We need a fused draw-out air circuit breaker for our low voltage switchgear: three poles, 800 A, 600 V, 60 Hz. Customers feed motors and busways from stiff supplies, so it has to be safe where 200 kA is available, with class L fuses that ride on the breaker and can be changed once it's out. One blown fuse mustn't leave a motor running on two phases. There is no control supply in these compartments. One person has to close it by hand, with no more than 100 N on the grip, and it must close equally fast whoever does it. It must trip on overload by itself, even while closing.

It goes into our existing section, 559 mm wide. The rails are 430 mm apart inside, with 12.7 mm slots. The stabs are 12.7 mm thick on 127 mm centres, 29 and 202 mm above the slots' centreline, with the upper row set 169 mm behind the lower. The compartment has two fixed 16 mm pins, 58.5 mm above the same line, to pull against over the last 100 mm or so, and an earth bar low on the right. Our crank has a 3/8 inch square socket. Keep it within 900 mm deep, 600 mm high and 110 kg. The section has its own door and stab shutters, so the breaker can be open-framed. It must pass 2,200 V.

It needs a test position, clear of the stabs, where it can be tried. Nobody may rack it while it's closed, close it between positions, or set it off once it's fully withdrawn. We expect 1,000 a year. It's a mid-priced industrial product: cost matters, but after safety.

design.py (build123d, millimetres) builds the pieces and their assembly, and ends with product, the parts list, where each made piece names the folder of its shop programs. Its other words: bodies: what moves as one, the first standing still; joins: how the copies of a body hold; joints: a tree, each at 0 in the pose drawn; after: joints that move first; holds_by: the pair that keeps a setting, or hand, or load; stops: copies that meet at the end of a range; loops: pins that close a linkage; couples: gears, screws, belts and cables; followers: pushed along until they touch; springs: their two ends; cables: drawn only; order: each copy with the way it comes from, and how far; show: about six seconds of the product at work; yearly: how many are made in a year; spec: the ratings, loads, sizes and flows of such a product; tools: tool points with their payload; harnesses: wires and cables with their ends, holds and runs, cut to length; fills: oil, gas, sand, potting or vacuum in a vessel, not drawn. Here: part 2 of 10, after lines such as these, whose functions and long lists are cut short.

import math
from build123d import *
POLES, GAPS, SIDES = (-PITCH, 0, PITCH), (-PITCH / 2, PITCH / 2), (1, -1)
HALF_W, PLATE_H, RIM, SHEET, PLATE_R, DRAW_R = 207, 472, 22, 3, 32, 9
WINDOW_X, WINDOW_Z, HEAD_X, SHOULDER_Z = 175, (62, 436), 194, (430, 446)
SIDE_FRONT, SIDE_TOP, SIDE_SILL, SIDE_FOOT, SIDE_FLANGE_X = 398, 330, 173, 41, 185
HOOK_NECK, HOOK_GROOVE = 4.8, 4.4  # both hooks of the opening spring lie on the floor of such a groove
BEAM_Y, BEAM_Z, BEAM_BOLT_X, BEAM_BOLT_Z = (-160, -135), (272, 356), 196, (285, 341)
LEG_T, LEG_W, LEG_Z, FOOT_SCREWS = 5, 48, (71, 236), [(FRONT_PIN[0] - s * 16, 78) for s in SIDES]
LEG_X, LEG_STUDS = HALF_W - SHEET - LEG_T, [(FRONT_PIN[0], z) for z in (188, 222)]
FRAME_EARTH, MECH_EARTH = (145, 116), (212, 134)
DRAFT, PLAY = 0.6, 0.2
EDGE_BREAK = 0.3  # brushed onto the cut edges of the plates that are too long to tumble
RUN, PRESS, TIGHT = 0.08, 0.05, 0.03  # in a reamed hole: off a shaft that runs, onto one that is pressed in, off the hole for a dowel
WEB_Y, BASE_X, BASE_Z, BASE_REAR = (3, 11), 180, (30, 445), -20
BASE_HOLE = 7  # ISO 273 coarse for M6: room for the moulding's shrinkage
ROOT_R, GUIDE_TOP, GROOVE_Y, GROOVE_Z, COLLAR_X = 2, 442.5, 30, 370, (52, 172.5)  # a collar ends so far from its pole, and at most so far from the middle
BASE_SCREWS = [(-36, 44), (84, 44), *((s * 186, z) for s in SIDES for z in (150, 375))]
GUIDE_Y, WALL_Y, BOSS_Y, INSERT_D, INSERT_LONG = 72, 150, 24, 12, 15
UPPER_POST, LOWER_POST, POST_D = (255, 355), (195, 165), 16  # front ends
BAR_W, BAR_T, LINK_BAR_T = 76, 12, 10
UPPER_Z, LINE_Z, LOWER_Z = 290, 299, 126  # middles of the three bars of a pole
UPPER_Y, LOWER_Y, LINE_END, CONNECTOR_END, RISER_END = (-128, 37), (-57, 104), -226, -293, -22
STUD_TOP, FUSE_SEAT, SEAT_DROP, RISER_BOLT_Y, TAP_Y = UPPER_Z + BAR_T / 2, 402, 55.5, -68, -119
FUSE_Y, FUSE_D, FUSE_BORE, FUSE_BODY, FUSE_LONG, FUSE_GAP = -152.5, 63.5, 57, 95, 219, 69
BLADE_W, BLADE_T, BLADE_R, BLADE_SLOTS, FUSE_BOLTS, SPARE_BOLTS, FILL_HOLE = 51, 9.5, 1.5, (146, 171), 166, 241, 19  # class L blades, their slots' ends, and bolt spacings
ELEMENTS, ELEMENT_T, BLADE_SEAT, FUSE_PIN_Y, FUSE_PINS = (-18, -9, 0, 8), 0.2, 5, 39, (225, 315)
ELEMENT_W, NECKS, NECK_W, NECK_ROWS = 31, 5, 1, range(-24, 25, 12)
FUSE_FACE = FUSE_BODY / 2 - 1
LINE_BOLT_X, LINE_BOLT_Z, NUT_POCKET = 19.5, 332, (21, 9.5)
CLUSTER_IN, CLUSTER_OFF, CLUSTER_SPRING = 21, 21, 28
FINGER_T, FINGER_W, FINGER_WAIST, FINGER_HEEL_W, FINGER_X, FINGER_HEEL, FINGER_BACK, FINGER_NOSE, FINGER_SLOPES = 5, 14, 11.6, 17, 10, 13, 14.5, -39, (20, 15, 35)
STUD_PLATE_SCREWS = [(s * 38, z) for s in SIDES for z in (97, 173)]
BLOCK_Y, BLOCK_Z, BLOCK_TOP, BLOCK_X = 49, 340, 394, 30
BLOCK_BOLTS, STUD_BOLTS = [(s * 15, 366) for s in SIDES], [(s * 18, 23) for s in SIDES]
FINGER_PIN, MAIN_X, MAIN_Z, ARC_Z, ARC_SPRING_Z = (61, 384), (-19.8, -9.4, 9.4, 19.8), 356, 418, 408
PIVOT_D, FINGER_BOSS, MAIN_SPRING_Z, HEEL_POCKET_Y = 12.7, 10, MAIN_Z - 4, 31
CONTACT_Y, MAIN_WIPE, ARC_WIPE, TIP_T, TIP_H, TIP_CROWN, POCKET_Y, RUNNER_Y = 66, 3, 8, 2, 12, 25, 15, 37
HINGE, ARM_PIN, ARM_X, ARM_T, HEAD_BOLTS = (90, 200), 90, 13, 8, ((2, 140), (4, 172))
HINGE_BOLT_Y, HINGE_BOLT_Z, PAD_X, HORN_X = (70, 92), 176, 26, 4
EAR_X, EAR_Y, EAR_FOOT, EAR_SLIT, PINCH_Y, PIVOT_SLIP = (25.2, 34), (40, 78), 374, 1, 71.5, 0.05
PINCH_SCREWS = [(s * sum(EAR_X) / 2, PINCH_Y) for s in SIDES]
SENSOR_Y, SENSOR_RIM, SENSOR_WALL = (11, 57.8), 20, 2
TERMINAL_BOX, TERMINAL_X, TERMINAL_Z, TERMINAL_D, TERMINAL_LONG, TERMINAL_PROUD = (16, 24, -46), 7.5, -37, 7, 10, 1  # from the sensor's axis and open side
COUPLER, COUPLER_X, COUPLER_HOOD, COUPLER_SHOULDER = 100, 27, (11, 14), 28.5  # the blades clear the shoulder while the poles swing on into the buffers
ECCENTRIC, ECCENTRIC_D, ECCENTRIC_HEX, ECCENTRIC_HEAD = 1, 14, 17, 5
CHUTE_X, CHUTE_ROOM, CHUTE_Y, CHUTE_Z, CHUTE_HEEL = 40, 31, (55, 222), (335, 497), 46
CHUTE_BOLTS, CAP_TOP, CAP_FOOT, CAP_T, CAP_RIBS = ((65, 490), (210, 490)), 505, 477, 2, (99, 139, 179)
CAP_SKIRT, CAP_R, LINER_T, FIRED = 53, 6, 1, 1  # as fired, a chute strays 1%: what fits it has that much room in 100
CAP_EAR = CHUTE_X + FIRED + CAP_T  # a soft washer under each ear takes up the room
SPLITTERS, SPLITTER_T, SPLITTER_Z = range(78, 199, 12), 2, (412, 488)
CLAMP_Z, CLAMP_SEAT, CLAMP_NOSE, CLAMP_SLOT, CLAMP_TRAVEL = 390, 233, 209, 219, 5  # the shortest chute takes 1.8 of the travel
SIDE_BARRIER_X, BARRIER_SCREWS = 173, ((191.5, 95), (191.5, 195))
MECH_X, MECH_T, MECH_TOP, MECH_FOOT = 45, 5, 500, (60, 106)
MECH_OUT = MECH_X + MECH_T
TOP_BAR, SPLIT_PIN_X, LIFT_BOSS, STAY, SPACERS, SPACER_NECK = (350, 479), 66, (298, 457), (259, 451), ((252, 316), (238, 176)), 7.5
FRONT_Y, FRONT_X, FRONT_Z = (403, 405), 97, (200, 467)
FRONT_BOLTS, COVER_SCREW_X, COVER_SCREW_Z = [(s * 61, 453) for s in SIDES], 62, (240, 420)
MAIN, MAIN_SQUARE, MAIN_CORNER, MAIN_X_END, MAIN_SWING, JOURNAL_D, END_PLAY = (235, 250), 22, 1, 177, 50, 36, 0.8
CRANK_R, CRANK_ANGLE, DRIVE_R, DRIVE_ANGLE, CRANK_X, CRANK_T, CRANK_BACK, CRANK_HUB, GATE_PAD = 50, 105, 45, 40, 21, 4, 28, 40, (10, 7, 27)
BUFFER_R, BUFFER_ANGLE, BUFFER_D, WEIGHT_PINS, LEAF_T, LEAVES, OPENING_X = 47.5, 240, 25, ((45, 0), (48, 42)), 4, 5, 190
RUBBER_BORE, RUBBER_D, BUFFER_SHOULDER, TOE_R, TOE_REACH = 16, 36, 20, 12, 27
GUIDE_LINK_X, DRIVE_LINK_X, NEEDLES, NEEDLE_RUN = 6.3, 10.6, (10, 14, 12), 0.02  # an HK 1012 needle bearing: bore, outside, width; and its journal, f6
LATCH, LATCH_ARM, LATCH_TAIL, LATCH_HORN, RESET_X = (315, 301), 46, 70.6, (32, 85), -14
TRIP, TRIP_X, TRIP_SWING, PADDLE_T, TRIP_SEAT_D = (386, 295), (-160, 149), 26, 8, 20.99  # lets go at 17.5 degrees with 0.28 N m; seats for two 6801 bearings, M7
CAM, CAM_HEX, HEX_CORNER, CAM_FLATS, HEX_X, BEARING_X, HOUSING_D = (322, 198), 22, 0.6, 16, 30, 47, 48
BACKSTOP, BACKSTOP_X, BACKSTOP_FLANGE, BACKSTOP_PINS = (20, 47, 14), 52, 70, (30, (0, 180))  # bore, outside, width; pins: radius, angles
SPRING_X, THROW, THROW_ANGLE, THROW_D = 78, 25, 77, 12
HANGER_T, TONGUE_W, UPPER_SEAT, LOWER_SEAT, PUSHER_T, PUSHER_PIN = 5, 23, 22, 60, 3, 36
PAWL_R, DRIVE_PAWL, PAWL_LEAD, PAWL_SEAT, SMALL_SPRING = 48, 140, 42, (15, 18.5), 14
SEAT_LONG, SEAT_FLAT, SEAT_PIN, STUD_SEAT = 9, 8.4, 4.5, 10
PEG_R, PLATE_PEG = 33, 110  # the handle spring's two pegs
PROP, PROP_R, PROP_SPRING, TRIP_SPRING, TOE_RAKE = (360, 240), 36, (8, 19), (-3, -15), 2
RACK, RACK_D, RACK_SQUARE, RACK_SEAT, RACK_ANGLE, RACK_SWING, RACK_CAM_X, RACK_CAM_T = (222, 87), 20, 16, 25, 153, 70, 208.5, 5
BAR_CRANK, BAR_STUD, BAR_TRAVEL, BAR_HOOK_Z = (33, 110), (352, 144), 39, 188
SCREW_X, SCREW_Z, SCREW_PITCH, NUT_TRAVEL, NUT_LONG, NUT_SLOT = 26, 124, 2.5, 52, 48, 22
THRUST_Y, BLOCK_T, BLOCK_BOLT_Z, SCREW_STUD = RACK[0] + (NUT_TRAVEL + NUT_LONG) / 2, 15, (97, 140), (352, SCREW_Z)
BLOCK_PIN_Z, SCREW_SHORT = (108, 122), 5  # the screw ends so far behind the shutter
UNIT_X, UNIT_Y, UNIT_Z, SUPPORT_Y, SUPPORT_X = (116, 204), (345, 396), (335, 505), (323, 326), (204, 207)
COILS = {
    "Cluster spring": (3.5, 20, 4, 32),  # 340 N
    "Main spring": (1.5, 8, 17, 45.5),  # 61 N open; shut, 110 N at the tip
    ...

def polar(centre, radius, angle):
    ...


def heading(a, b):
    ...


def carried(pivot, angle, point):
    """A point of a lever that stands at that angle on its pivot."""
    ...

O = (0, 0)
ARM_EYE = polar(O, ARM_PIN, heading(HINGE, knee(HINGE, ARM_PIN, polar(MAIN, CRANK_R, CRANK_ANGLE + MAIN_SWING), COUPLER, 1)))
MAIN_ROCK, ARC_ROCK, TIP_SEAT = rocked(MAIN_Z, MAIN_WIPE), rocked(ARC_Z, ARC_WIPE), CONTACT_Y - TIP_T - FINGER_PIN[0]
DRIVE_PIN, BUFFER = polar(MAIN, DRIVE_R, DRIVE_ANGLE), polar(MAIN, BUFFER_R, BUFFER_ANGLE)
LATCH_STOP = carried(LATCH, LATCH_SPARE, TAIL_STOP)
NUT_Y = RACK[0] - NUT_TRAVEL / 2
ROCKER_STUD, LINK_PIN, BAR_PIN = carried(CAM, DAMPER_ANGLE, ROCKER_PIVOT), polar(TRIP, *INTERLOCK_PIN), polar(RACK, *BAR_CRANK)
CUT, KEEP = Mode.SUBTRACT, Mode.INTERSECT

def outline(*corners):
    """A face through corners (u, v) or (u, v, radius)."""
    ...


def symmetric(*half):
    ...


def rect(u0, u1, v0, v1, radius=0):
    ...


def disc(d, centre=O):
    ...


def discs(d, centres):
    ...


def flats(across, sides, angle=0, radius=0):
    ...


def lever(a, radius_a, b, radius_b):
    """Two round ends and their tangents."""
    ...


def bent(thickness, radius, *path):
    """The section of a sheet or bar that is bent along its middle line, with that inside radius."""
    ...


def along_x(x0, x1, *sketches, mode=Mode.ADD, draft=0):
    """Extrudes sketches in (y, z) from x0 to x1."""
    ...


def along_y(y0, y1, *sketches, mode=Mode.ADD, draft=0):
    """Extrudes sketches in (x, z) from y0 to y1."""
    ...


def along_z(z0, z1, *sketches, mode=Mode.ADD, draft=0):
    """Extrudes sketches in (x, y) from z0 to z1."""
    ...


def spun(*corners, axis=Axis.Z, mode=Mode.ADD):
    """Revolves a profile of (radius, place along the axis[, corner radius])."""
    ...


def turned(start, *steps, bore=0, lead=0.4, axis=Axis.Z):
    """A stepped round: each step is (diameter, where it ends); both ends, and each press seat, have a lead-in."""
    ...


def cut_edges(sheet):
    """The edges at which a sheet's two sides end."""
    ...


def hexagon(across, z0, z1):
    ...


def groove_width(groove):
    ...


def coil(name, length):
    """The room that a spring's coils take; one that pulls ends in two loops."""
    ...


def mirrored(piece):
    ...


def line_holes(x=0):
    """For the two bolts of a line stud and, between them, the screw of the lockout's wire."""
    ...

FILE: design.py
def make_earth_shoe():
    """Wipes the compartment's earth bar; its toes lead it on as the breaker is lowered onto the rails."""
    knuckle = SHEET / 2 - LEG_X, 63
    with BuildPart() as part:
        along_y(264, 351, bent(SHEET, SHEET, (knuckle[0], 85), knuckle, polar(knuckle, 14, -60)))
        along_x(-LEG_X, 12 - LEG_X, rect(290, 322, 40, 66, 1.5), rect(255, 301, 80, 95, 1.5), *discs(5.5, FOOT_SCREWS), mode=CUT)
    return part.part


# ---------------------------------------------------------------- pole base and barriers
def make_pole_base():
    rear, front = WEB_Y
    posts = [(x, z) for x in GAPS for _, z in (UPPER_POST, LOWER_POST)]
    slot_x, slot_z = BAR_W / 2 + PLAY, BAR_T / 2 + PLAY
    ends = {(x, s): s * min(s * x + COLLAR_X[0], COLLAR_X[1]) for x in POLES for s in SIDES}
    with BuildPart() as part:
        half = [(BASE_X, BASE_Z[0], 12), *(p for _, z in BASE_SCREWS[2:4] for p in ((BASE_X, z - 12), (196, z - 12, 5), (196, z + 12, 5), (BASE_X, z + 12))), (BASE_X, BASE_Z[1], 3)]
        along_y(rear, front, symmetric(*half), draft=DRAFT)
        # guides, heel stops and shelves for the chutes; bosses, walls and barrier ribs between the poles
        guide = (32, 327), (CHUTE_X + 7, 327), (CHUTE_X + 7, GUIDE_TOP), (CHUTE_X + PLAY, GUIDE_TOP), (CHUTE_X + PLAY, CHUTE_Z[0] + 0.35), (32, CHUTE_Z[0] + 0.35)
        along_y(front, GUIDE_Y, *(outline(*((x + s * u, z) for u, z in guide)) for x in POLES for s in SIDES), draft=DRAFT)
        along_y(front, CHUTE_HEEL, *(rect(x + s * (CHUTE_X - 5), x + s * (CHUTE_X + 3), 330, GUIDE_TOP) for x in POLES for s in SIDES), draft=DRAFT)
        along_y(front, BOSS_Y, *discs(2 * INSERT_D, posts), draft=DRAFT)
        along_y(front, GROOVE_Y, *(rect(x - 6, x + 6, GROOVE_Z + ROOT_R + 0.5, GUIDE_TOP) for x in GAPS), draft=DRAFT)
        along_y(front, WALL_Y, *(rect(x - 4, x + 4, 182, 326, 2) for x in GAPS), draft=DRAFT)
        along_y(front, GUIDE_Y, *(rect(s * 171.5, s * 177.5, 165, 330) for s in SIDES), draft=DRAFT)
        fillet([e for face in part.faces() for root in face.inner_wires() for e in root.edges()], ROOT_R)
        # creepage ribs on the rear; the stud collars and bosses run into the uprights
        along_y(rear, BASE_REAR, *(rect(-172, 172, z, z + 10, 4) for z in (72, 334, 406)), draft=DRAFT)
        fillet(part.edges().group_by(Axis.Y)[0], 3.5)
        uprights = [rect(x + s * 50 - 3, x + s * 50 + 3, 77, 339) for x in POLES for s in SIDES if abs(x + s * 50) < 170] + [rect(s * 163, s * 169, 77, 411) for s in SIDES]
        along_y(rear, BASE_REAR + 2, *uprights, draft=DRAFT)
        collars = [rect(ends[x, -1], ends[x, 1], z - 13, z + 13, 1) for x in POLES for z in (UPPER_Z, LOWER_Z)]
        bosses = [rect(x + u - s * 7.5, end, z - 6, z + 6, 4) for (x, s), end in ends.items() for u, z in STUD_PLATE_SCREWS if s * u > 0]
        along_y(rear, BASE_REAR, *collars, *bosses, draft=DRAFT)
        fillet([e for e in part.edges().filter_by_position(Axis.Y, rear - 0.1, rear + 0.1).filter_by_position(Axis.Z, *WINDOW_Z) if abs(e.center().X) < WINDOW_X], ROOT_R)
        # barrier grooves, stud slots and holes
        along_y(front, GROOVE_Y, *(rect(x - 1.6, x + 1.6, GROOVE_Z, BASE_Z[1] + 1) for x in GAPS), draft=-DRAFT, mode=CUT)
        along_y(BASE_REAR, front, *(rect(x - slot_x, x + slot_x, z - slot_z, z + slot_z) for x in POLES for z in (UPPER_Z, LOWER_Z)), mode=CUT, draft=-DRAFT)
        along_y(BOSS_Y, BOSS_Y - INSERT_LONG - 2, *discs(INSERT_D - 1, posts), draft=DRAFT, mode=CUT)
        bolts = [(x + u, z) for x in POLES for u, z in (*BLOCK_BOLTS, (0, HINGE_BOLT_Z))]
        along_y(rear, front, *discs(9, bolts), *discs(BASE_HOLE, BASE_SCREWS), mode=CUT)
        along_y(BASE_REAR, BASE_REAR + 16, *discs(3.4, [(x + u, z) for x in POLES for u, z in STUD_PLATE_SCREWS]), mode=CUT)
    return part.part


def make_phase_barrier():
    foot = UPPER_POST[1] + POST_D / 2
    with BuildPart() as part:
        along_x(-1.5, 1.5, outline((WEB_Y[1], GROOVE_Z), (BOSS_Y + 3, GROOVE_Z, 2), (BOSS_Y + 3, foot), (224, foot, 3), (224, 500, 5), (52, 500, 5), (WEB_Y[1], 452)))
        along_x(-1.5, 1.5, rect(CLAMP_SLOT - CLAMP_TRAVEL, 225, CLAMP_Z - 10 - PLAY, CLAMP_Z + 10 + PLAY), mode=CUT)
    return part.part


def make_left_side_barrier():
    face = SIDE_BARRIER_X + 3
    with BuildPart() as part:
        along_x(SIDE_BARRIER_X, face, outline((GUIDE_Y + 0.5, 222), (174, 222, 5), (174, 328, 5), (220, 328, 1), (220, 430, 3), (GUIDE_Y + 0.5, 430)))
        along_x(face, 198, rect(GUIDE_Y + 1, 219, SIDE_TOP - 0.1, SIDE_TOP + 3.1), draft=DRAFT)
        fillet([e for wall in part.faces() for root in wall.inner_wires() for e in root.edges().filter_by(Axis.Y)], 1.5)
        along_z(SIDE_TOP - 1, SIDE_TOP + 4, *discs(5.5, BARRIER_SCREWS), mode=CUT)
    return part.part


def make_right_side_barrier():
    return mirrored(make_left_side_barrier())


def tapped_post(d, length, thread):
    with BuildPart() as part:
        turned(0, (d, length))
        for end, way in ((0, 1), (length, -1)):
            along_z(end, end + way * 2.5 * thread, disc(thread), mode=CUT)
    return part.part


def base_post(end):
    """Its stud is screwed into an insert of the base; the mechanism is bolted to its front end."""
    with BuildPart() as part:
        turned(1 - INSERT_LONG, (8, -2), (6.2, 0), (POST_D, end - BOSS_Y))
        along_z(end - BOSS_Y - 20, end - BOSS_Y, disc(8), mode=CUT)
    return part.part


def make_upper_post():
    return base_post(UPPER_POST[0])


def make_lower_post():
    return base_post(LOWER_POST[0])


# ---------------------------------------------------------------- bars, fuses and disconnects
SEAT_Z, LINK_FOOT_Y = FUSE_SEAT - LINK_BAR_T / 2, BEAM_Y[0] - BAR_T - LINK_BAR_T / 2
LINE_PATH = (BEAM_Y[0] - BAR_T / 2, LINE_BOLT_Z + 15), (BEAM_Y[0] - BAR_T / 2, LINE_Z), (LINE_END, LINE_Z)
CONNECTOR_PATH = (CONNECTOR_END, SEAT_Z), (FUSE_Y - SEAT_DROP, SEAT_Z), (FUSE_Y - SEAT_DROP, 364), (LINK_FOOT_Y, 364), (LINK_FOOT_Y, LINE_BOLT_Z - 14)
RISER_PATH = (RISER_END, SEAT_Z), (FUSE_Y + SEAT_DROP, SEAT_Z), (FUSE_Y + SEAT_DROP, STUD_TOP + LINK_BAR_T / 2), (RISER_BOLT_Y + 22, STUD_TOP + LINK_BAR_T / 2)


def make_upper_stud():
    with BuildPart() as part:
        along_z(-BAR_T / 2, BAR_T / 2, rect(-BAR_W / 2, BAR_W / 2, *UPPER_Y))
        along_z(-BAR_T / 2, BAR_T / 2, *discs(11, [(s * LINE_BOLT_X, RISER_BOLT_Y) for s in SIDES]), disc(5, (0, TAP_Y)), *discs(9, STUD_BOLTS), mode=CUT)
    return part.part


def make_lower_stud():
    with BuildPart() as part:
        along_z(-BAR_T / 2, BAR_T / 2, rect(-BAR_W / 2, BAR_W / 2, *LOWER_Y))
        along_z(-BAR_T / 2, BAR_T / 2, *discs(9, [(0, y) for y in (LOWER_Y[0] + CLUSTER_IN, *HINGE_BOLT_Y)]), mode=CUT)
    return part.part


def make_line_stud():
    with BuildPart() as part:
        along_x(-BAR_W / 2, BAR_W / 2, bent(BAR_T, BAR_T, *LINE_PATH))
        along_y(BEAM_Y[0] - BAR_T, BEAM_Y[0], *line_holes(), mode=CUT)
        along_z(LINE_Z - BAR_T / 2, LINE_Z + BAR_T / 2, *discs(9, [(s * CLUSTER_OFF, LINE_END + CLUSTER_IN) for s in SIDES]), mode=CUT)
    return part.part


def make_fuse_connector():
    with BuildPart() as part:
        along_x(-BAR_W / 2, BAR_W / 2, bent(LINK_BAR_T, LINK_BAR_T, *CONNECTOR_PATH))
        along_y(LINK_FOOT_Y - LINK_BAR_T / 2, LINK_FOOT_Y + LINK_BAR_T / 2, *line_holes(), mode=CUT)
        along_z(FUSE_SEAT - 16, FUSE_SEAT, *discs(13, [(0, FUSE_Y - span / 2) for span in (FUSE_BOLTS, SPARE_BOLTS)]), mode=CUT)
    return part.part


def make_fuse_riser():
    with BuildPart() as part:
        along_x(-BAR_W / 2, BAR_W / 2, bent(LINK_BAR_T, LINK_BAR_T, *RISER_PATH))
        along_z(STUD_TOP, STUD_TOP + LINK_BAR_T, *discs(10, [(s * LINE_BOLT_X, RISER_BOLT_Y) for s in SIDES]), mode=CUT)
        along_z(FUSE_SEAT - 16, FUSE_SEAT, *discs(13, [(0, FUSE_Y + span / 2) for span in (FUSE_BOLTS, SPARE_BOLTS)]), mode=CUT)
    return part.part


def fuse_pin_holes(*stations):
    for y in stations:
        for angle in FUSE_PINS:
            x, z = polar(O, 1, angle)
            extrude(Plane(origin=(0, y, 0), z_dir=(x, 0, z)).offset(FUSE_D / 2 - 11) * disc(3), 12, mode=CUT)


def make_fuse_tube():
    with BuildPart() as part:
        turned(-FUSE_BODY / 2, (FUSE_D, FUSE_BODY / 2), bore=FUSE_BORE, axis=Axis.Y)
        fuse_pin_holes(-FUSE_PIN_Y, FUSE_PIN_Y)
    return part.part


def blade_section(gap):
    return rect(-BLADE_W / 2 - gap, BLADE_W / 2 + gap, -BLADE_T / 2 - gap, BLADE_T / 2 + gap, BLADE_R + gap)


def make_fuse_end():
    """The bell: the blade is brazed into its pocket, the elements are soldered to its back."""
    with BuildPart() as part:
        turned(FUSE_GAP / 2, (FUSE_BORE - 0.1, FUSE_FACE), axis=Axis.Y)
        along_y(FUSE_FACE - BLADE_SEAT, FUSE_FACE, blade_section(0.07), mode=CUT)
        along_y(FUSE_GAP / 2, FUSE_FACE, disc(8, (0, FILL_HOLE)), mode=CUT)  # the sand goes in here
        fuse_pin_holes(FUSE_PIN_Y)
    return part.part


def make_fuse_blade():
    with BuildPart() as part:
        along_y(FUSE_FACE - BLADE_SEAT, FUSE_LONG / 2, blade_section(0))
        along_z(-BLADE_T / 2, BLADE_T / 2, lever((0, BLADE_SLOTS[0] / 2), 8, (0, BLADE_SLOTS[1] / 2), 8), mode=CUT)
    return part.part


def make_fuse_element():
    """The necks of the four ribbons make 4 mm2: they cut a fault of 200 kA off at 74 kA, where class L allows 80."""
    end, pitch = FUSE_GAP / 2 - ELEMENT_T / 2, ELEMENT_W / NECKS
    with BuildPart() as part:
        along_x(-ELEMENT_W / 2, ELEMENT_W / 2, bent(ELEMENT_T, 0.5, (-end, 5), (-end, 0), (end, 0), (end, 5)))
        along_z(-1, 1, *discs(pitch - NECK_W, [(pitch * (k - NECKS // 2), y) for k in range(NECKS) for y in NECK_ROWS]), mode=CUT)
    return part.part


def make_fuse_plug():
    with BuildPart() as part:
        turned(-6, (8.03, 0), (11, 1))
    return part.part


def finger_path():
    """From the heel, over the hump under the saddle and past the stud's edge, to the nose and the flared tip."""
    (heel, fall, flare), half = FINGER_SLOPES, FINGER_T / 2
    start, edge = polar((FINGER_HEEL - 2, BAR_T / 2), half, 90 - heel), polar((-CLUSTER_IN, BAR_T / 2), half, 90 + fall)
    hump = [polar(p, (FINGER_BACK - half - p[1]) / math.sin(math.radians(angle)), angle) for p, angle in ((start, 180 - heel), (edge, fall))]
    nose = polar(edge, (FINGER_NOSE - edge[0]) / math.cos(math.radians(fall)), fall)
    return start, *hump, nose, polar(nose, 21, 180 - flare)


def make_disconnect_finger():
    """Bridges from the stud, whose middle is z = 0, to the compartment's 12.7 stab; the bolt stands at y = 0."""
    path, wide, waist, broad = finger_path(), FINGER_W / 2, FINGER_WAIST / 2, FINGER_HEEL_W / 2
    heel, hump, shoulder, nose, tip = path
    trims = {(hump, heel): ((waist, -8), (waist, 4), (broad, 5), (broad, -8)),  # the saddle's cheek lies in the waist
             (shoulder, nose): ((waist, -8), (waist, 4), (wide, 10), (broad, 10), (broad, -8)), (nose, tip): ((wide, 6), (2.5, 22), (wide, 22))}
    with BuildPart() as part:
        along_x(-broad, broad, bent(FINGER_T, FINGER_T, *path))
        along_z(-FINGER_BACK, 2 * FINGER_BACK, *(rect(s * wide, s * broad, 2 * FINGER_NOSE, shoulder[0]) for s in SIDES), mode=CUT)
        for (start, end), trim in trims.items():
            leg = Plane((0, *start), (1, 0, 0), (0, *polar(O, 1, heading(start, end) + 90)))
            extrude([leg * outline(*((s * u, v) for u, v in trim)) for s in SIDES], 3 * FINGER_T, both=True, mode=CUT)
    return part.part


def make_finger_saddle():
    cheek = FINGER_X + FINGER_WAIST / 2 + 2
    with BuildPart() as part:
        along_y(-11, 4.5, bent(2, 1, (-cheek, BAR_T / 2 + 1), (-cheek, FINGER_BACK + 1), (cheek, FINGER_BACK + 1), (cheek, BAR_T / 2 + 1)))
        along_z(FINGER_BACK, FINGER_BACK + 2, rect(-11, 11, -11, 11, 3))
        along_z(FINGER_BACK, FINGER_BACK + 2, disc(8.5), mode=CUT)
    return part.part


def make_cluster_spring():
    return coil("Cluster spring", CLUSTER_SPRING)


def make_finger_guide():
    """Like the stud plate it closes round one phase, and so is not magnetic."""
    web = LINE_END + CLUSTER_IN + FINGER_HEEL + 1.1
    with BuildPart() as part:
        along_z(BEAM_Z[0] + 4, LINE_Z + 19, bent(2, 2, (-44, BEAM_Y[0]), (-44, web), (44, web), (44, BEAM_Y[0])))
        along_y(web - 1, web + 1, rect(-BAR_W / 2 - PLAY, BAR_W / 2 + PLAY, LINE_Z - BAR_T / 2 - PLAY, LINE_Z + BAR_T / 2 + PLAY), mode=CUT)
    return part.part


def make_stud_plate():
    with BuildPart() as part:
        along_y(-2, 0, rect(-45, 45, 90, 182, 4))
        along_y(-2, 0, rect(-BAR_W / 2 - PLAY, BAR_W / 2 + PLAY, LOWER_Z - BAR_T / 2 - PLAY, LOWER_Z + BAR_T / 2 + PLAY), *discs(4.6, STUD_PLATE_SCREWS), mode=CUT)
    return part.part


# ---------------------------------------------------------------- contacts and sensors
def contact_block_forging():
    """With stock on its top, foot and back, and between its ears."""
    rear, foot, top, face, (root, front) = WEB_Y[1] - 2.5, STUD_TOP - 2.5, BLOCK_TOP + 2.5, BLOCK_Y + 2.5, EAR_Y
    nose = (face, MAIN_SPRING_Z, 5), (front - 8, EAR_FOOT, 4), (front, EAR_FOOT, 2), (front, top, 2)
    side = outline((rear, foot, 2), (UPPER_Y[1], foot, 2), (UPPER_Y[1], BLOCK_Z, 5), (face, BLOCK_Z, 3), *nose, (rear, top, 2))
    with BuildPart(mode=Mode.PRIVATE) as forging:
        for s in SIDES:
            along_x(0, s * EAR_X[1], side, draft=3)
            along_x(s * BLOCK_X, s * (EAR_X[1] + 1), outline((0, foot - 5), (front, foot - 5), (front, MAIN_SPRING_Z + 6), (root, MAIN_SPRING_Z + 6, 10), (root, top + 5), (0, top + 5)), draft=-30, mode=CUT)
        flanks = [e for e in forging.edges() if all(abs(abs(v.X) - BLOCK_X) < 0.01 for v in e.vertices())]
        fillet([e for e in flanks if e.center().Y > root - 1 and MAIN_SPRING_Z + 5 < e.center().Z < BLOCK_TOP], 3)  # where the ears swell out
    return forging.part


def make_contact_block():
    """Each ear is slit, and a screw under a conical washer draws it shut on the pivot with 1.8 kN."""
    forging, top, (ear, cheek), front, (pin_y, pin_z) = contact_block_forging(), BLOCK_TOP, EAR_X, EAR_Y[1], FINGER_PIN
    with BuildPart() as part:
        add(forging)
        along_x(-cheek, cheek, rect(WEB_Y[1], front + 2, STUD_TOP, top), mode=KEEP)
        along_x(-ear, ear, rect(BLOCK_Y, front + 2, BLOCK_Z, top), mode=CUT)
        along_x(-cheek, cheek, disc(PIVOT_D, FINGER_PIN), mode=CUT)
        along_z(pin_z, top, *discs(4.5, PINCH_SCREWS), mode=CUT)
        along_z(EAR_FOOT - 3, pin_z, *discs(4, PINCH_SCREWS), mode=CUT)
        along_x(-cheek, cheek, rect(pin_y, front + 2, pin_z - EAR_SLIT / 2, pin_z + EAR_SLIT / 2), mode=CUT)
        along_y(POCKET_Y, BLOCK_Y, *discs(9, [(x, MAIN_SPRING_Z) for x in MAIN_X]), mode=CUT)
        along_y(HEEL_POCKET_Y, BLOCK_Y, *discs(8.2, [(x, FINGER_PIN[1]) for x in (0, *MAIN_X)]), mode=CUT)
        along_y(WEB_Y[1], WEB_Y[1] + 16, *discs(8, BLOCK_BOLTS), mode=CUT)
        along_z(top - 17, top, *discs(8, STUD_BOLTS), mode=CUT)
        along_z(STUD_TOP, STUD_TOP + 22, *discs(8, STUD_BOLTS), mode=CUT)
    return part.part


def make_finger_pivot():
    """Silvered, like the eyes that the heel springs press on it. It slips into the block's ears, and once clamped leads 400 A into each, 3.2 A/mm2."""
    with BuildPart() as part:
        turned(0, (PIVOT_D - PIVOT_SLIP, 2 * EAR_X[1]), lead=0.6)
    return part.part


def make_main_finger():
    """Rocks on the pivot, with one spring behind its tip and one behind its eye; its tail stops on the block when the breaker is open. Closed, the tip's seat stands upright."""
    (toe, root), stop, boss = (carried(O, MAIN_ROCK, (TIP_SEAT, v)) for v in (-42, -18)), BLOCK_Y - FINGER_PIN[0], FINGER_BOSS
    with BuildPart() as part:
        along_x(-5, 5, outline((-6, -36.5), (-4, toe[1], 1), (*toe, 3), (*root, 5), (boss, -6, 5), (boss, boss, 8), (stop, boss, 1), (stop, 6, 1), (-boss, 4.5, 1), (-boss, -7, 5), (-6, -15, 5)))
        along_x(-5, 5, disc(PIVOT_D + PLAY), mode=CUT)
    return part.part


def make_arcing_finger():
    """It follows the moving contact until the mains are 2.7 apart. Closed, the tip's seat stands upright."""
    (root, top), stop, boss = (carried(O, ARC_ROCK, (TIP_SEAT, ARC_Z - FINGER_PIN[1] + v)) for v in (-8, 7.5)), BLOCK_Y - FINGER_PIN[0], FINGER_BOSS
    with BuildPart() as part:
        along_x(-4, 4, outline((stop, -18, 1), (-2, -18, 4), (boss + 1, -5, 6), (boss + 1, 8, 6), (*root, 3), (*top, 1), (0, top[1], 1), (0, 15, 4), (-boss, 6, 4), (-boss, -11, 2), (stop, -14, 1)))
        along_x(-4, 4, disc(PIVOT_D + PLAY), mode=CUT)
        along_y(0, boss + 1, disc(4, (0, ARC_SPRING_Z - FINGER_PIN[1])), mode=CUT)  # the spring's spigot
    return part.part

def crowned_tip(width):
    """It rolls on its crown as the finger rocks, and bears in its middle when closed."""
    with BuildPart() as part:
        along_x(-width / 2, width / 2, (rect(0, TIP_T + 1, -TIP_H / 2, TIP_H / 2) & Pos(TIP_T - TIP_CROWN, 0) * Rot(0, 0, 180) * disc(2 * TIP_CROWN)).face())
        fillet(part.edges().filter_by(Axis.X).group_by(Axis.Y)[-1], 0.5)
    return part.part


def make_main_tip():
    return crowned_tip(9)


def make_arcing_tip():
    return crowned_tip(7)


def make_moving_tip():
    with BuildPart() as part:
        along_x(1 - PAD_X, PAD_X - 1, outline((0, -TIP_H / 2), (TIP_T, -TIP_H / 2, 1), (TIP_T, TIP_H / 2, 1), (0, TIP_H / 2)))
    return part.part


def make_main_spring():
    return coil("Main spring", FINGER_PIN[0] - 6 - POCKET_Y)


def make_heel_spring():
    return coil("Heel spring", FINGER_PIN[0] - FINGER_BOSS - HEEL_POCKET_Y)


def make_arcing_spring():
    return coil("Arcing spring", FINGER_PIN[0] - RUNNER_Y - 1.5)


def make_arc_runner():
    with BuildPart() as part:
        along_x(-28, 28, bent(3, 3, (13, BLOCK_TOP + 1.5), (RUNNER_Y, BLOCK_TOP + 1.5), (RUNNER_Y, 431), (65, 439), (65, 466)))
        along_z(BLOCK_TOP, BLOCK_TOP + 3, *discs(9, STUD_BOLTS), mode=CUT)
    return part.part


def hinge_post_forging():
    """With stock on its cheeks, foot and back."""
    foot, back, rear = LOWER_Z + BAR_T / 2 - 2, SENSOR_Y[1] + 0.5, WEB_Y[1] - 2
    side = outline((back, foot, 2), (LOWER_Y[1], foot, 2), (LOWER_Y[1], HINGE[1] + 14, 13), (HINGE[0] - 14, HINGE[1] + 14, 13), (HINGE[0] - 20, HINGE_BOLT_Z + 11, 9),
                   (rear, HINGE_BOLT_Z + 11, 2), (rear, HINGE_BOLT_Z - 11, 2), (back, HINGE_BOLT_Z - 11, 9))
    with BuildPart(mode=Mode.PRIVATE) as forging:
        for s in SIDES:
            along_x(0, s * (ARM_X + 1), side, draft=3)
    return forging.part


def make_hinge_post():
    forging, foot = hinge_post_forging(), LOWER_Z + BAR_T / 2
    with BuildPart() as part:
        add(forging)
        along_x(-ARM_X, ARM_X, rect(WEB_Y[1], LOWER_Y[1] + 1, foot, HINGE[1] + 15), mode=KEEP)
        along_x(-ARM_X, ARM_X, disc(10.1, HINGE), mode=CUT)
        along_y(WEB_Y[1], WEB_Y[1] + 16, disc(8, (0, HINGE_BOLT_Z)), mode=CUT)
        along_z(foot, foot + 22, *discs(8, [(0, y) for y in HINGE_BOLT_Y]), mode=CUT)
    return part.part


def make_contact_blade():
    with BuildPart() as part:
        along_x(0, ARM_T, lever(O, 16, HEAD_BOLTS[1], 12))
        along_x(0, ARM_T, disc(10.1), disc(8.1, polar(ARM_EYE, ECCENTRIC, 90)), *discs(6.4, HEAD_BOLTS), mode=CUT)
    return part.part


def contact_head_forging():
    """With stock on its cheeks and under the tips."""
    face, main, arc = CONTACT_Y + TIP_T - HINGE[0] - 2.5, MAIN_Z - HINGE[1], ARC_Z - HINGE[1]
    body, pad = ((-12, 130, 4), (13, 130, 4)), ((-6, 17, 2), (-11.9, 17, 2), (-11.9, 11, 3), (face, 11, 3))
    with BuildPart(mode=Mode.PRIVATE) as forging:
        for s in SIDES:
            along_x(0, s * HORN_X, outline(*body, (13, 186, 10), (4, arc + 8, 8), (face, arc + 8, 2), (face, arc - 7, 2), (-12, arc - 16, 6)), draft=3)
            along_x(0, s * (ARM_X + 1), outline(*body, (13, 182, 4), (-12, 182, 4)), draft=3)
            along_x(0, s * PAD_X, outline(*((y, main + s * z, radius) for s in SIDES for y, z, radius in pad[::s])), draft=3)
            along_x(s * (ARM_X + 1), s * (ARM_X + 4), rect(-11, -4, main - 16, main + 16, 3.2), draft=45)  # eases the flow into the pad
    return forging.part


def make_contact_head():
    """About the hinge, as it stands with the breaker closed."""
    forging, face, main = contact_head_forging(), CONTACT_Y + TIP_T - HINGE[0], MAIN_Z - HINGE[1]
    whole = rect(face, 15, 120, 240)
    with BuildPart() as part:
        add(forging)
        along_x(-PAD_X, PAD_X, whole, mode=KEEP)
        for s in SIDES:
            along_x(s * ARM_X, s * PAD_X, (whole - rect(face - 3, -10, main - 9, main + 9, 2)).face(), mode=CUT)
        along_x(-ARM_X, ARM_X, *discs(6.4, HEAD_BOLTS), mode=CUT)
    return part.part


def make_coupler():
    """The insulating link from a contact arm to its pole crank, whose ears it covers with a hood."""
    (hood, roof), end, tongue = COUPLER_HOOD, COUPLER + 12, ARM_X - ECCENTRIC_HEAD - 2 * PLAY
    with BuildPart() as part:
        along_z(0, -12, rect(-COUPLER_X, COUPLER_X, -13, end + 1), draft=DRAFT)
        along_z(0, roof, rect(-COUPLER_X, COUPLER_X, -13, end + 1), draft=DRAFT)
        along_x(-COUPLER_X, COUPLER_X, outline((-12, -12, 12), (end, -12, 12), (end, 0), (end - 0.3, roof, 1.5), (-12, roof, roof), (-12, 0)), mode=KEEP)
        for mouth in (-12, roof):
            along_z(mouth, 0, *(rect(s * tongue, s * (COUPLER_X + 4), -18, COUPLER_SHOULDER, 2) for s in SIDES), mode=CUT, draft=DRAFT)
        along_z(-12, hood, *(rect(s * (ARM_X - 2 * PLAY), s * (ARM_X + ARM_T + 2 * PLAY), COUPLER - 24, end + 2) for s in SIDES), mode=CUT, draft=DRAFT)
        along_z(roof, 3, symmetric((21, 33, 3), (21, COUPLER - 29, 3)), mode=CUT, draft=2)
        along_z(-12, -3, symmetric((21, 33, 3), (21, COUPLER - 29, 3), (8, COUPLER - 29, 3), (8, COUPLER - 11, 3)), mode=CUT, draft=2)
        along_z(roof, hood - 2, disc(4, (0, COUPLER)), mode=CUT, draft=2)
        along_x(-COUPLER_X, COUPLER_X, disc(ECCENTRIC_D + 0.1), disc(10.1, (COUPLER, 0)), mode=CUT)
    return part.part


def make_wipe_eccentric():
    """The coupler's journal, clamped between the blades by a bolt off its centre: turned by its hexagon, it sets the pole's wipe by 1.8 each way."""
    with BuildPart() as part:
        hexagon(ECCENTRIC_HEX, 0, ECCENTRIC_HEAD)
        turned(0, (ECCENTRIC_D, 2 * ARM_X))
        along_z(0, 2 * ARM_X, disc(8.1, (ECCENTRIC, 0)), mode=CUT)
    return part.part


def sensor_ring(inset):
    """The sensor's ring round the lower stud, less so much inside and outside."""
    outer, inner = (rect(-BAR_W / 2 - out, BAR_W / 2 + out, -BAR_T / 2 - out, BAR_T / 2 + out, out) for out in (SENSOR_RIM - inset, 0.3 + inset))
    return (outer - inner).face()


SENSOR_LONG = SENSOR_Y[1] - SENSOR_Y[0]
SENSOR_FLOOR = SENSOR_LONG - SENSOR_WALL
TERMINALS = [(s * TERMINAL_X, TERMINAL_Z) for s in SIDES]


def terminal_box(inset):
    """The box under the sensor's ring, less so much all round."""
    half, _, foot = TERMINAL_BOX
    return rect(inset - half, half - inset, foot + inset, -SENSOR_RIM + 4 - inset, 4 - inset)


def make_sensor_case():
    """Open toward the base, and potted; the box below holds the two terminals."""
    (half, front, foot), under = TERMINAL_BOX, -BAR_T / 2 - SENSOR_RIM
    with BuildPart() as part:
        along_y(0, SENSOR_LONG, sensor_ring(0), draft=DRAFT)
        along_y(0, front, terminal_box(0), draft=DRAFT)
        along_y(0, SENSOR_FLOOR, sensor_ring(SENSOR_WALL), draft=DRAFT, mode=CUT)
        along_y(0, front - SENSOR_WALL, terminal_box(SENSOR_WALL), draft=DRAFT, mode=CUT)
        for level, radius in ((SENSOR_FLOOR, SENSOR_WALL / 2), (SENSOR_LONG, 1.5 * SENSOR_WALL)):
            fillet(part.edges().filter_by_position(Axis.Y, level - 0.1, level + 0.1), radius)
        for level, radius in ((front - SENSOR_WALL, SENSOR_WALL / 2), (front, 1.5 * SENSOR_WALL)):
            fillet(part.edges().filter_by_position(Axis.Y, level - 0.1, level + 0.1).filter_by_position(Axis.Z, foot, under - 1), radius)
        for level, radius in ((under, SENSOR_WALL / 2), (under + SENSOR_WALL, 1.5 * SENSOR_WALL)):
            fillet(part.edges().filter_by_position(Axis.Z, level - 0.1, level + 0.5).filter_by_position(Axis.Y, 1, front + 0.1).filter_by_position(Axis.X, -half, half), radius)
        along_y(front, front - SENSOR_WALL, *discs(TERMINAL_D + PLAY / 2, TERMINALS), draft=-DRAFT, mode=CUT)
    return part.part


def make_sensor_terminal():
    """Its face is z = 0. The winding's tail is soldered to its back, and the resin keys its hexagon."""
    shoulder = -TERMINAL_PROUD - SENSOR_WALL
    with BuildPart() as part:
        hexagon(TERMINAL_D + 2, -TERMINAL_LONG, shoulder)
        along_z(shoulder, 0, disc(TERMINAL_D))
        along_z(0, -8, disc(4), mode=CUT)
    return part.part


def make_sensor_winding():
    """1600 turns: 0.5 A at 800 A."""
    with BuildPart() as part:
        along_y(4, SENSOR_FLOOR, sensor_ring(2.7))
        fillet(part.faces().filter_by(Plane.XZ).edges(), 2)
        along_y(6.5, SENSOR_FLOOR - 2.5, sensor_ring(5.2), mode=CUT)
        along_y(4, 7, disc(3, (0, -(BAR_T + SENSOR_RIM) / 2)), mode=CUT)  # the first layer's lead comes out here
    return part.part


def make_sensor_core():
    with BuildPart() as part:
        along_y(6.5, SENSOR_FLOOR - 2.5, sensor_ring(5.2))
    return part.part


# ---------------------------------------------------------------- arc chutes
def make_left_chute_half():
    (rear, front), (foot, top) = CHUTE_Y, CHUTE_Z
    with BuildPart() as part:
        steps = (350, 356, -2), (CLAMP_Z - 18, CLAMP_Z - 10, 3), (410, 418, -2)  # two grooves, and the ledge under the clamp
        ledges = [p for z0, z1, out in steps for p in ((front, z0), (front + out, z0, 1), (front + out, z1, 1), (front, z1))]
        along_x(0, CHUTE_X, outline((CHUTE_HEEL, foot), (front, foot, 6), *ledges, (front, top, 2), (rear, top, 2), (rear, 460, 8), (CHUTE_HEEL, 451, 8)))
        along_x(0, CHUTE_ROOM, outline((CHUTE_HEEL, foot), (212, foot), (212, 482, 2), (203, 482, 2), (203, top), (72, top), (72, 482, 2), (62, 482, 2), (62, 442, 1), (CHUTE_HEEL, 438)), mode=CUT)
        along_x(CHUTE_ROOM, CHUTE_ROOM + 3 + FIRED / 2, *(rect(y - PLAY, y + SPLITTER_T + PLAY, SPLITTER_Z[0], SPLITTER_Z[1] + 0.8 * FIRED) for y in SPLITTERS), mode=CUT)
        along_x(CHUTE_ROOM, EAR_X[1] + FIRED, rect(CHUTE_HEEL - 10, EAR_Y[1] + 3, foot - 10, BLOCK_TOP + 8, 4), mode=CUT)  # clears the contact block's ears
        along_x(0, CHUTE_X, *discs(6.6 + FIRED, CHUTE_BOLTS), mode=CUT)
        along_z(foot, top, outline((0, rear + 0.8), (0.8, rear), (0.8, CHUTE_HEEL), (0, CHUTE_HEEL)), outline((0, front - 0.8), (0.8, front), (0.8, front + 3), (0, front + 3)), mode=CUT)  # the seam
    return part.part


def make_right_chute_half():
    return mirrored(make_left_chute_half())


def make_splitter_plate():
    half, high = CHUTE_ROOM + 3, SPLITTER_Z[1] - SPLITTER_Z[0]
    with BuildPart() as part:
        along_y(0, SPLITTER_T, outline((-half, 0, 1), (-16, 0, 2), (-6, 24, 5), (-2, 50, 1.5), (2, 50, 1.5), (6, 24, 5), (16, 0, 2), (half, 0, 1), (half, high, 1), (-half, high, 1)))
    return part.part


def chute_cap_body(wall):
    """The drawn cap's outside, or the room under it: a crown with ribs, whose forked ears straddle the chute and whose skirts stand off it."""
    (rear, front), top, ear = CHUTE_Y, CAP_TOP - wall, CAP_EAR
    rim = symmetric((ear, rear - CAP_T - FIRED), (ear, 76, 6), (CAP_SKIRT, 87, 14), (CAP_SKIRT, 188, 14), (ear, 199, 6), (ear, front + CAP_T + FIRED))
    with BuildPart(mode=Mode.PRIVATE) as body:
        along_z(CAP_FOOT, top, Face(rim.outer_wire().offset_2d(-wall)) if wall else rim)
        fillet(body.faces().sort_by(Axis.Z)[-1].edges(), CAP_R - wall)
        along_z(top, top + 1.5, *(rect(s * (11 + 0.4 * wall), s * (47 - 0.4 * wall), y - 3.5 + 0.4 * wall, y + 3.5 - 0.4 * wall, 3 - 0.4 * wall) for s in SIDES for y in CAP_RIBS), draft=45)
    return body.part


def make_chute_cap():
    """Turns the gas aside: it leaves under the two skirts."""
    outside, inside, lip = chute_cap_body(0), chute_cap_body(CAP_T), CAP_EAR - CAP_R
    with BuildPart() as part:
        add(outside)
        add(inside, mode=CUT)
        along_z(CAP_FOOT, CAP_TOP, *(rect(s * (lip - 0.5), s * CAP_SKIRT, y - 2.5, y + 2.5, 1) for s in SIDES for y in (CHUTE_Y[0] - FIRED, CHUTE_Y[1] + FIRED)), mode=CUT)  # the corners are relieved
        along_z(CAP_FOOT, 494, rect(-lip, lip, CHUTE_HEEL, CHUTE_Y[1] + 6), mode=CUT)
        along_x(-CAP_SKIRT, CAP_SKIRT, rect(CHUTE_BOLTS[0][0] + 8, CHUTE_BOLTS[1][0] - 8, CAP_FOOT - 10, 491, 3), *(lever(bolt, 3.3, (bolt[0], CAP_FOOT - 5), 3.3) for bolt in CHUTE_BOLTS), mode=CUT)
    return part.part


def make_cap_liner():
    """Keeps the arc's gas from the steel over the splitters."""
    (rear, front), inset = CHUTE_Y, CAP_R + 0.5
    narrow, wide = CAP_EAR - inset, CAP_SKIRT - inset
    with BuildPart() as part:
        along_z(CAP_TOP - CAP_T - LINER_T, CAP_TOP - CAP_T, symmetric((narrow, rear + 4, 3), (narrow, 79, 10), (wide, 90, 8), (wide, 185, 8), (narrow, 196, 10), (narrow, front - 4, 3)))
    return part.part


def make_barrier_pad():
    """Soft sponge in the barrier's notch: it keeps the barrier seated wherever the chutes stop the clamp."""
    with BuildPart() as part:
        along_x(-1.5, 1.5, rect(CLAMP_SLOT - CLAMP_TRAVEL, CLAMP_SLOT, CLAMP_Z - 9, CLAMP_Z + 9))
    return part.part


def make_chute_clamp():
    front = CHUTE_Y[1]
    half = [(1.7, CLAMP_SLOT), (1.7, CLAMP_NOSE, 1), (19, CLAMP_NOSE, 2), (20, front + 4, 1), (35, front + 4, 1), (35, front, 1), (47, front, 1), (47, front + 11, 4), (16, CLAMP_SEAT + 3, 10)]
    with BuildPart() as part:
        along_z(-10, 10, symmetric(*half), draft=DRAFT)
        along_z(-10, 4, *(rect(s * 4.5, s * 13, front - 2, front + 8, 2) for s in SIDES), draft=2, mode=CUT)  # cored from below
        along_z(10, 8, *discs(4, [(s * 24, front + 8.5) for s in SIDES]), draft=2, mode=CUT)
        along_y(CLAMP_SEAT, CLAMP_SEAT + 3, disc(8.4), mode=CUT)
    return part.part


# ---------------------------------------------------------------- mechanism frame
PROP_SEAT, TRIP_SEAT = [(pivot[0] + y - SMALL_SPRING - 3, pivot[1] + z) for pivot, (y, z) in ((PROP, PROP_SPRING), (TRIP, TRIP_SPRING))]
SCREW_BLOCK_BOLTS, SCREW_BLOCK_PINS = ([(THRUST_Y + BLOCK_T / 2, z) for z in heights] for heights in (BLOCK_BOLT_Z, BLOCK_PIN_Z))


def backstop_pins(centre):
    return [polar(centre, BACKSTOP_PINS[0], angle) for angle in BACKSTOP_PINS[1]]


def mechanism_plate(brushed, *own_holes):
    middle, front = MECH_X + MECH_T / 2, FRONT_Y[0] - MECH_T / 2
    with BuildPart() as part:
        along_x(MECH_X, MECH_OUT, outline((390, MECH_TOP), (337, MECH_TOP, 10), (247, 458, 5), (247, 410, 2), (268, 410, 2), (268, 335, 2), (240, 335, 3), (240, 290, 8), (203, 270, 10), (193, 209, 60), (198, 185, 2), (208, 185, 2), (208, 145, 2), (198, 145, 2),
                                          (198, MECH_FOOT[0], 15), (392, MECH_FOOT[1], 8), (392, 200), (390, 200), (390, 280), (402, 280, 3), (402, 322, 3), (388, 326, 3), (388, 353, 5), (381, 365, 5), (381, 435, 3), (390, 435)))
        for (y, _), z0, z1 in ((UPPER_POST, 340, 405), (LOWER_POST, 150, 180)):
            along_z(z0, z1, bent(MECH_T, MECH_T, (middle, y + 15), (middle, y + MECH_T / 2), (76, y + MECH_T / 2)))
        for z0, z1 in ((205, 275), (440, MECH_TOP)):
            along_z(z0, z1, bent(MECH_T, MECH_T, (middle, 388), (middle, front), (72, front)))
        along_y(front - MECH_T / 2, FRONT_Y[0], (rect(56, 73, 480, MECH_TOP + 1) - rect(0, 72, 400, MECH_TOP, 15)).face(), disc(6.6, FRONT_BOLTS[0]), disc(4.6, (COVER_SCREW_X, COVER_SCREW_Z[0])), mode=CUT)
        for y, z in (UPPER_POST, LOWER_POST):
            along_y(y, y + MECH_T, disc(9, (GAPS[1], z)), mode=CUT)
        along_y(UPPER_POST[0], UPPER_POST[0] + MECH_T, disc(8, (GAPS[1], CLAMP_Z)), mode=CUT)
        seats = disc(JOURNAL_D, MAIN), disc(HOUSING_D, CAM), disc(16, TOP_BAR), disc(10, LATCH_STOP), disc(12, LATCH), disc(TRIP_SEAT_D, TRIP), disc(BUFFER_D, BUFFER), disc(RACK_D + 0.5, RACK)
        along_x(MECH_X, MECH_OUT, *seats, *discs(9, SPACERS), *own_holes, mode=CUT)
        if brushed:
            chamfer([e for e in cut_edges(part.part) if not e.is_closed], EDGE_BREAK)
    return part.part


def make_left_mechanism_plate(brushed=True):
    racking = disc(22, SCREW_STUD), lever((NUT_Y - 10, SCREW_Z), NUT_SLOT / 2, (NUT_Y + NUT_TRAVEL, SCREW_Z), NUT_SLOT / 2)
    return mechanism_plate(brushed, *discs(6.6, [STAY, *SCREW_BLOCK_BOLTS]), disc(6, TRIP_SEAT), disc(3, polar(CAM, PEG_R, PLATE_PEG)), *racking)


def make_right_mechanism_plate(brushed=True):
    accessories = *discs(5, [(374, 441), (338, 457), (307, 409), (278, 409)]), *discs(7, [(326, 483), (370, 368), (365, 323), (281, 321)])
    welded = disc(22 + PLAY, LIFT_BOSS), disc(12 + PLAY, ROCKER_STUD)
    return mirrored(mechanism_plate(brushed, *welded, disc(5, MECH_EARTH), *discs(STUD_SEAT, [PROP, BAR_STUD]), disc(6, PROP_SEAT), *discs(5, backstop_pins(CAM) + SCREW_BLOCK_PINS), *accessories))


def make_lifting_boss():
    """Welded in on both sides; it takes the hook that lifts the mechanism. The whole breaker hangs by the side frames' upper windows, which lie astride its centre of mass."""
    with BuildPart() as part:
        turned(-MECH_T - 1, (22, 0), (25, 20), bore=16)
    return part.part


def make_frame_spacer():
    return tapped_post(14, 2 * MECH_X, 8)


def make_spring_spacer():
    """The latch's reset spring hooks into its neck."""
    post, neck, half = make_frame_spacer(), MECH_X + RESET_X, COILS["Reset spring"][0] / 2 + 0.3
    with BuildPart() as part:
        add(post)
        spun((SPACER_NECK / 2, neck - half), (8, neck - half), (8, neck + half), (SPACER_NECK / 2, neck + half), mode=CUT)
    return part.part


def make_stay():
    return tapped_post(11, SUPPORT_X[0] - MECH_OUT, 6)


HANGER_X = SPRING_X - HANGER_T / 2 - PLAY, SPRING_X + HANGER_T / 2 + PLAY


def make_top_bar():
    groove = groove_width(12)
    with BuildPart() as part:
        turned(-MECH_OUT - 3, (21, -MECH_OUT), (16 + PRESS, -MECH_X), (12, groove - MECH_X), (16 - RUN, HANGER_X[0] - groove), (12, HANGER_X[0]), (16 - RUN, HANGER_X[1]),
               (12, HANGER_X[1] + groove), (16 - RUN, HANGER_X[1] + 4), axis=Axis.X)
        along_z(-8, 8, disc(2.5, (SPLIT_PIN_X, 0)), mode=CUT)
    return part.part


# ---------------------------------------------------------------- main shaft
def main_square(angle=0):
    return flats(MAIN_SQUARE + RUN, 4, angle + 45)


def make_main_shaft():
    with BuildPart() as part:
        along_x(PLAY - MAIN_X_END, MAIN_X_END - PLAY, rect(-MAIN_SQUARE / 2, MAIN_SQUARE / 2, -MAIN_SQUARE / 2, MAIN_SQUARE / 2, MAIN_CORNER))
        for s in SIDES:
            along_x(s * MAIN_X_END, s * (MAIN_X_END - 22), disc(8), mode=CUT)
    return part.part


DRIVE_EYE = polar(O, DRIVE_R, DRIVE_ANGLE - CRANK_ANGLE)


def crank_casting():
    """Its two ears point along +y; the gate is cut off the pad behind the hub, which feeds the drive arm."""
    hub, rim, (wide, high, low) = CRANK_HUB / 2 - 1, CRANK_HUB / 2, GATE_PAD
    ear, arm = CRANK_X - CRANK_T, DRIVE_LINK_X - 0.3
    with BuildPart(mode=Mode.PRIVATE) as casting:
        along_x(-CRANK_X, CRANK_X, disc(CRANK_HUB))
        for s in SIDES:
            spun((rim + 1, s * arm), (hub, s * arm, 0.9), (hub, s * ear, 0.9), (rim + 1, s * ear), axis=Axis.X, mode=CUT)
            along_x(s * ear, s * CRANK_X, lever(O, rim, (CRANK_R, 0), 10))
        along_x(-arm, arm, lever(O, rim, DRIVE_EYE, 10))
        along_x(-wide, wide, outline(polar(O, hub - 0.1, 132), (-rim - 0.5, high), (-rim - 0.5, -low), (0, -low)))
        along_x(-CRANK_X, CRANK_X, disc(MAIN_SQUARE - 1), mode=CUT)
    return casting.part


def make_centre_crank():
    casting = crank_casting()
    with BuildPart() as part:
        add(casting)
        along_x(-CRANK_X, CRANK_X, main_square(), *discs(10, [(CRANK_R, 0), DRIVE_EYE]), mode=CUT)
        along_z(0, 21, disc(6), mode=CUT)  # set screw
    return part.part


def make_pole_crank():
    """Two ears, which point along +y, and the back that joins them."""
    ear, back, hub = CRANK_X - CRANK_T / 2, CRANK_BACK - CRANK_T / 2, 17
    with BuildPart() as part:
        along_y(-hub, CRANK_R + 10, bent(CRANK_T, CRANK_T, (-ear, -hub), (-ear, back), (ear, back), (ear, -hub)))
        side = (-hub, CRANK_BACK), (-hub, -hub, 8), (14, -hub, 10), (CRANK_R + 10, -8.5, 9), (CRANK_R + 10, 8.5, 9), (hub, 16, 2), (hub, CRANK_BACK)
        along_x(-CRANK_X, CRANK_X, outline(*side), mode=KEEP)
        along_x(-CRANK_X, CRANK_X, main_square(), disc(10, (CRANK_R, 0)), mode=CUT)
        along_z(0, CRANK_BACK, disc(5), mode=CUT)  # set screw
    return part.part


def make_shaft_journal():
    """Tight on the square where it runs in the plate."""
    shoulder = MECH_X - END_PLAY / 2
    with BuildPart() as part:
        along_x(shoulder, MECH_X - 4, disc(42), draft=2)
        for end, draft in ((CRANK_X, 1), (70, DRAFT)):
            along_x(shoulder, end, disc(JOURNAL_D - 0.15), draft=draft)
        for end in (CRANK_X, 70):
            along_x(shoulder, end, main_square(), draft=-DRAFT, mode=CUT)
    return part.part


def make_stop_arm_leaf():
    """Five make a stop arm: a counterweight with two hollow toes that meet the buffer, open and just past closed."""
    ear = polar(O, CRANK_R, CRANK_ANGLE)
    toes = [polar(O, BUFFER_R - 2, a) for a in (BUFFER_ANGLE + TOE_REACH, BUFFER_ANGLE - TOE_REACH - MAIN_SWING - 1)]
    with BuildPart() as part:
        along_x(0, LEAF_T, outline((0, -24), (64, -22, 22), (73, 30, 30), (50, 64, 28), (6, 70, 3), (4, 44), (-8, 44)), disc(48), lever(O, 20, ear, 12), *(lever(O, TOE_R, toe, TOE_R) for toe in toes))
        along_x(0, LEAF_T, main_square(CRANK_ANGLE), disc(8 - PRESS, ear), *discs(6, WEIGHT_PINS), mode=CUT)
        along_x(0, LEAF_T, *(disc(RUBBER_D, polar(O, BUFFER_R, a)) for a in (BUFFER_ANGLE, BUFFER_ANGLE - MAIN_SWING - 1)), mode=CUT)
    return part.part


STOP_ARM_X, BUFFER_PIN_X = MAIN_X_END - LEAVES * LEAF_T, MECH_X - 1.5 - PLAY


def make_stop_arm_pin():
    """Its knurl is pressed through the leaves; on the right, the opening spring hooks into its groove."""
    hook = OPENING_X - STOP_ARM_X
    with BuildPart() as part:
        turned(0, (8, hook - HOOK_GROOVE / 2), (HOOK_NECK, hook + HOOK_GROOVE / 2), (8, hook + 7))
    return part.part
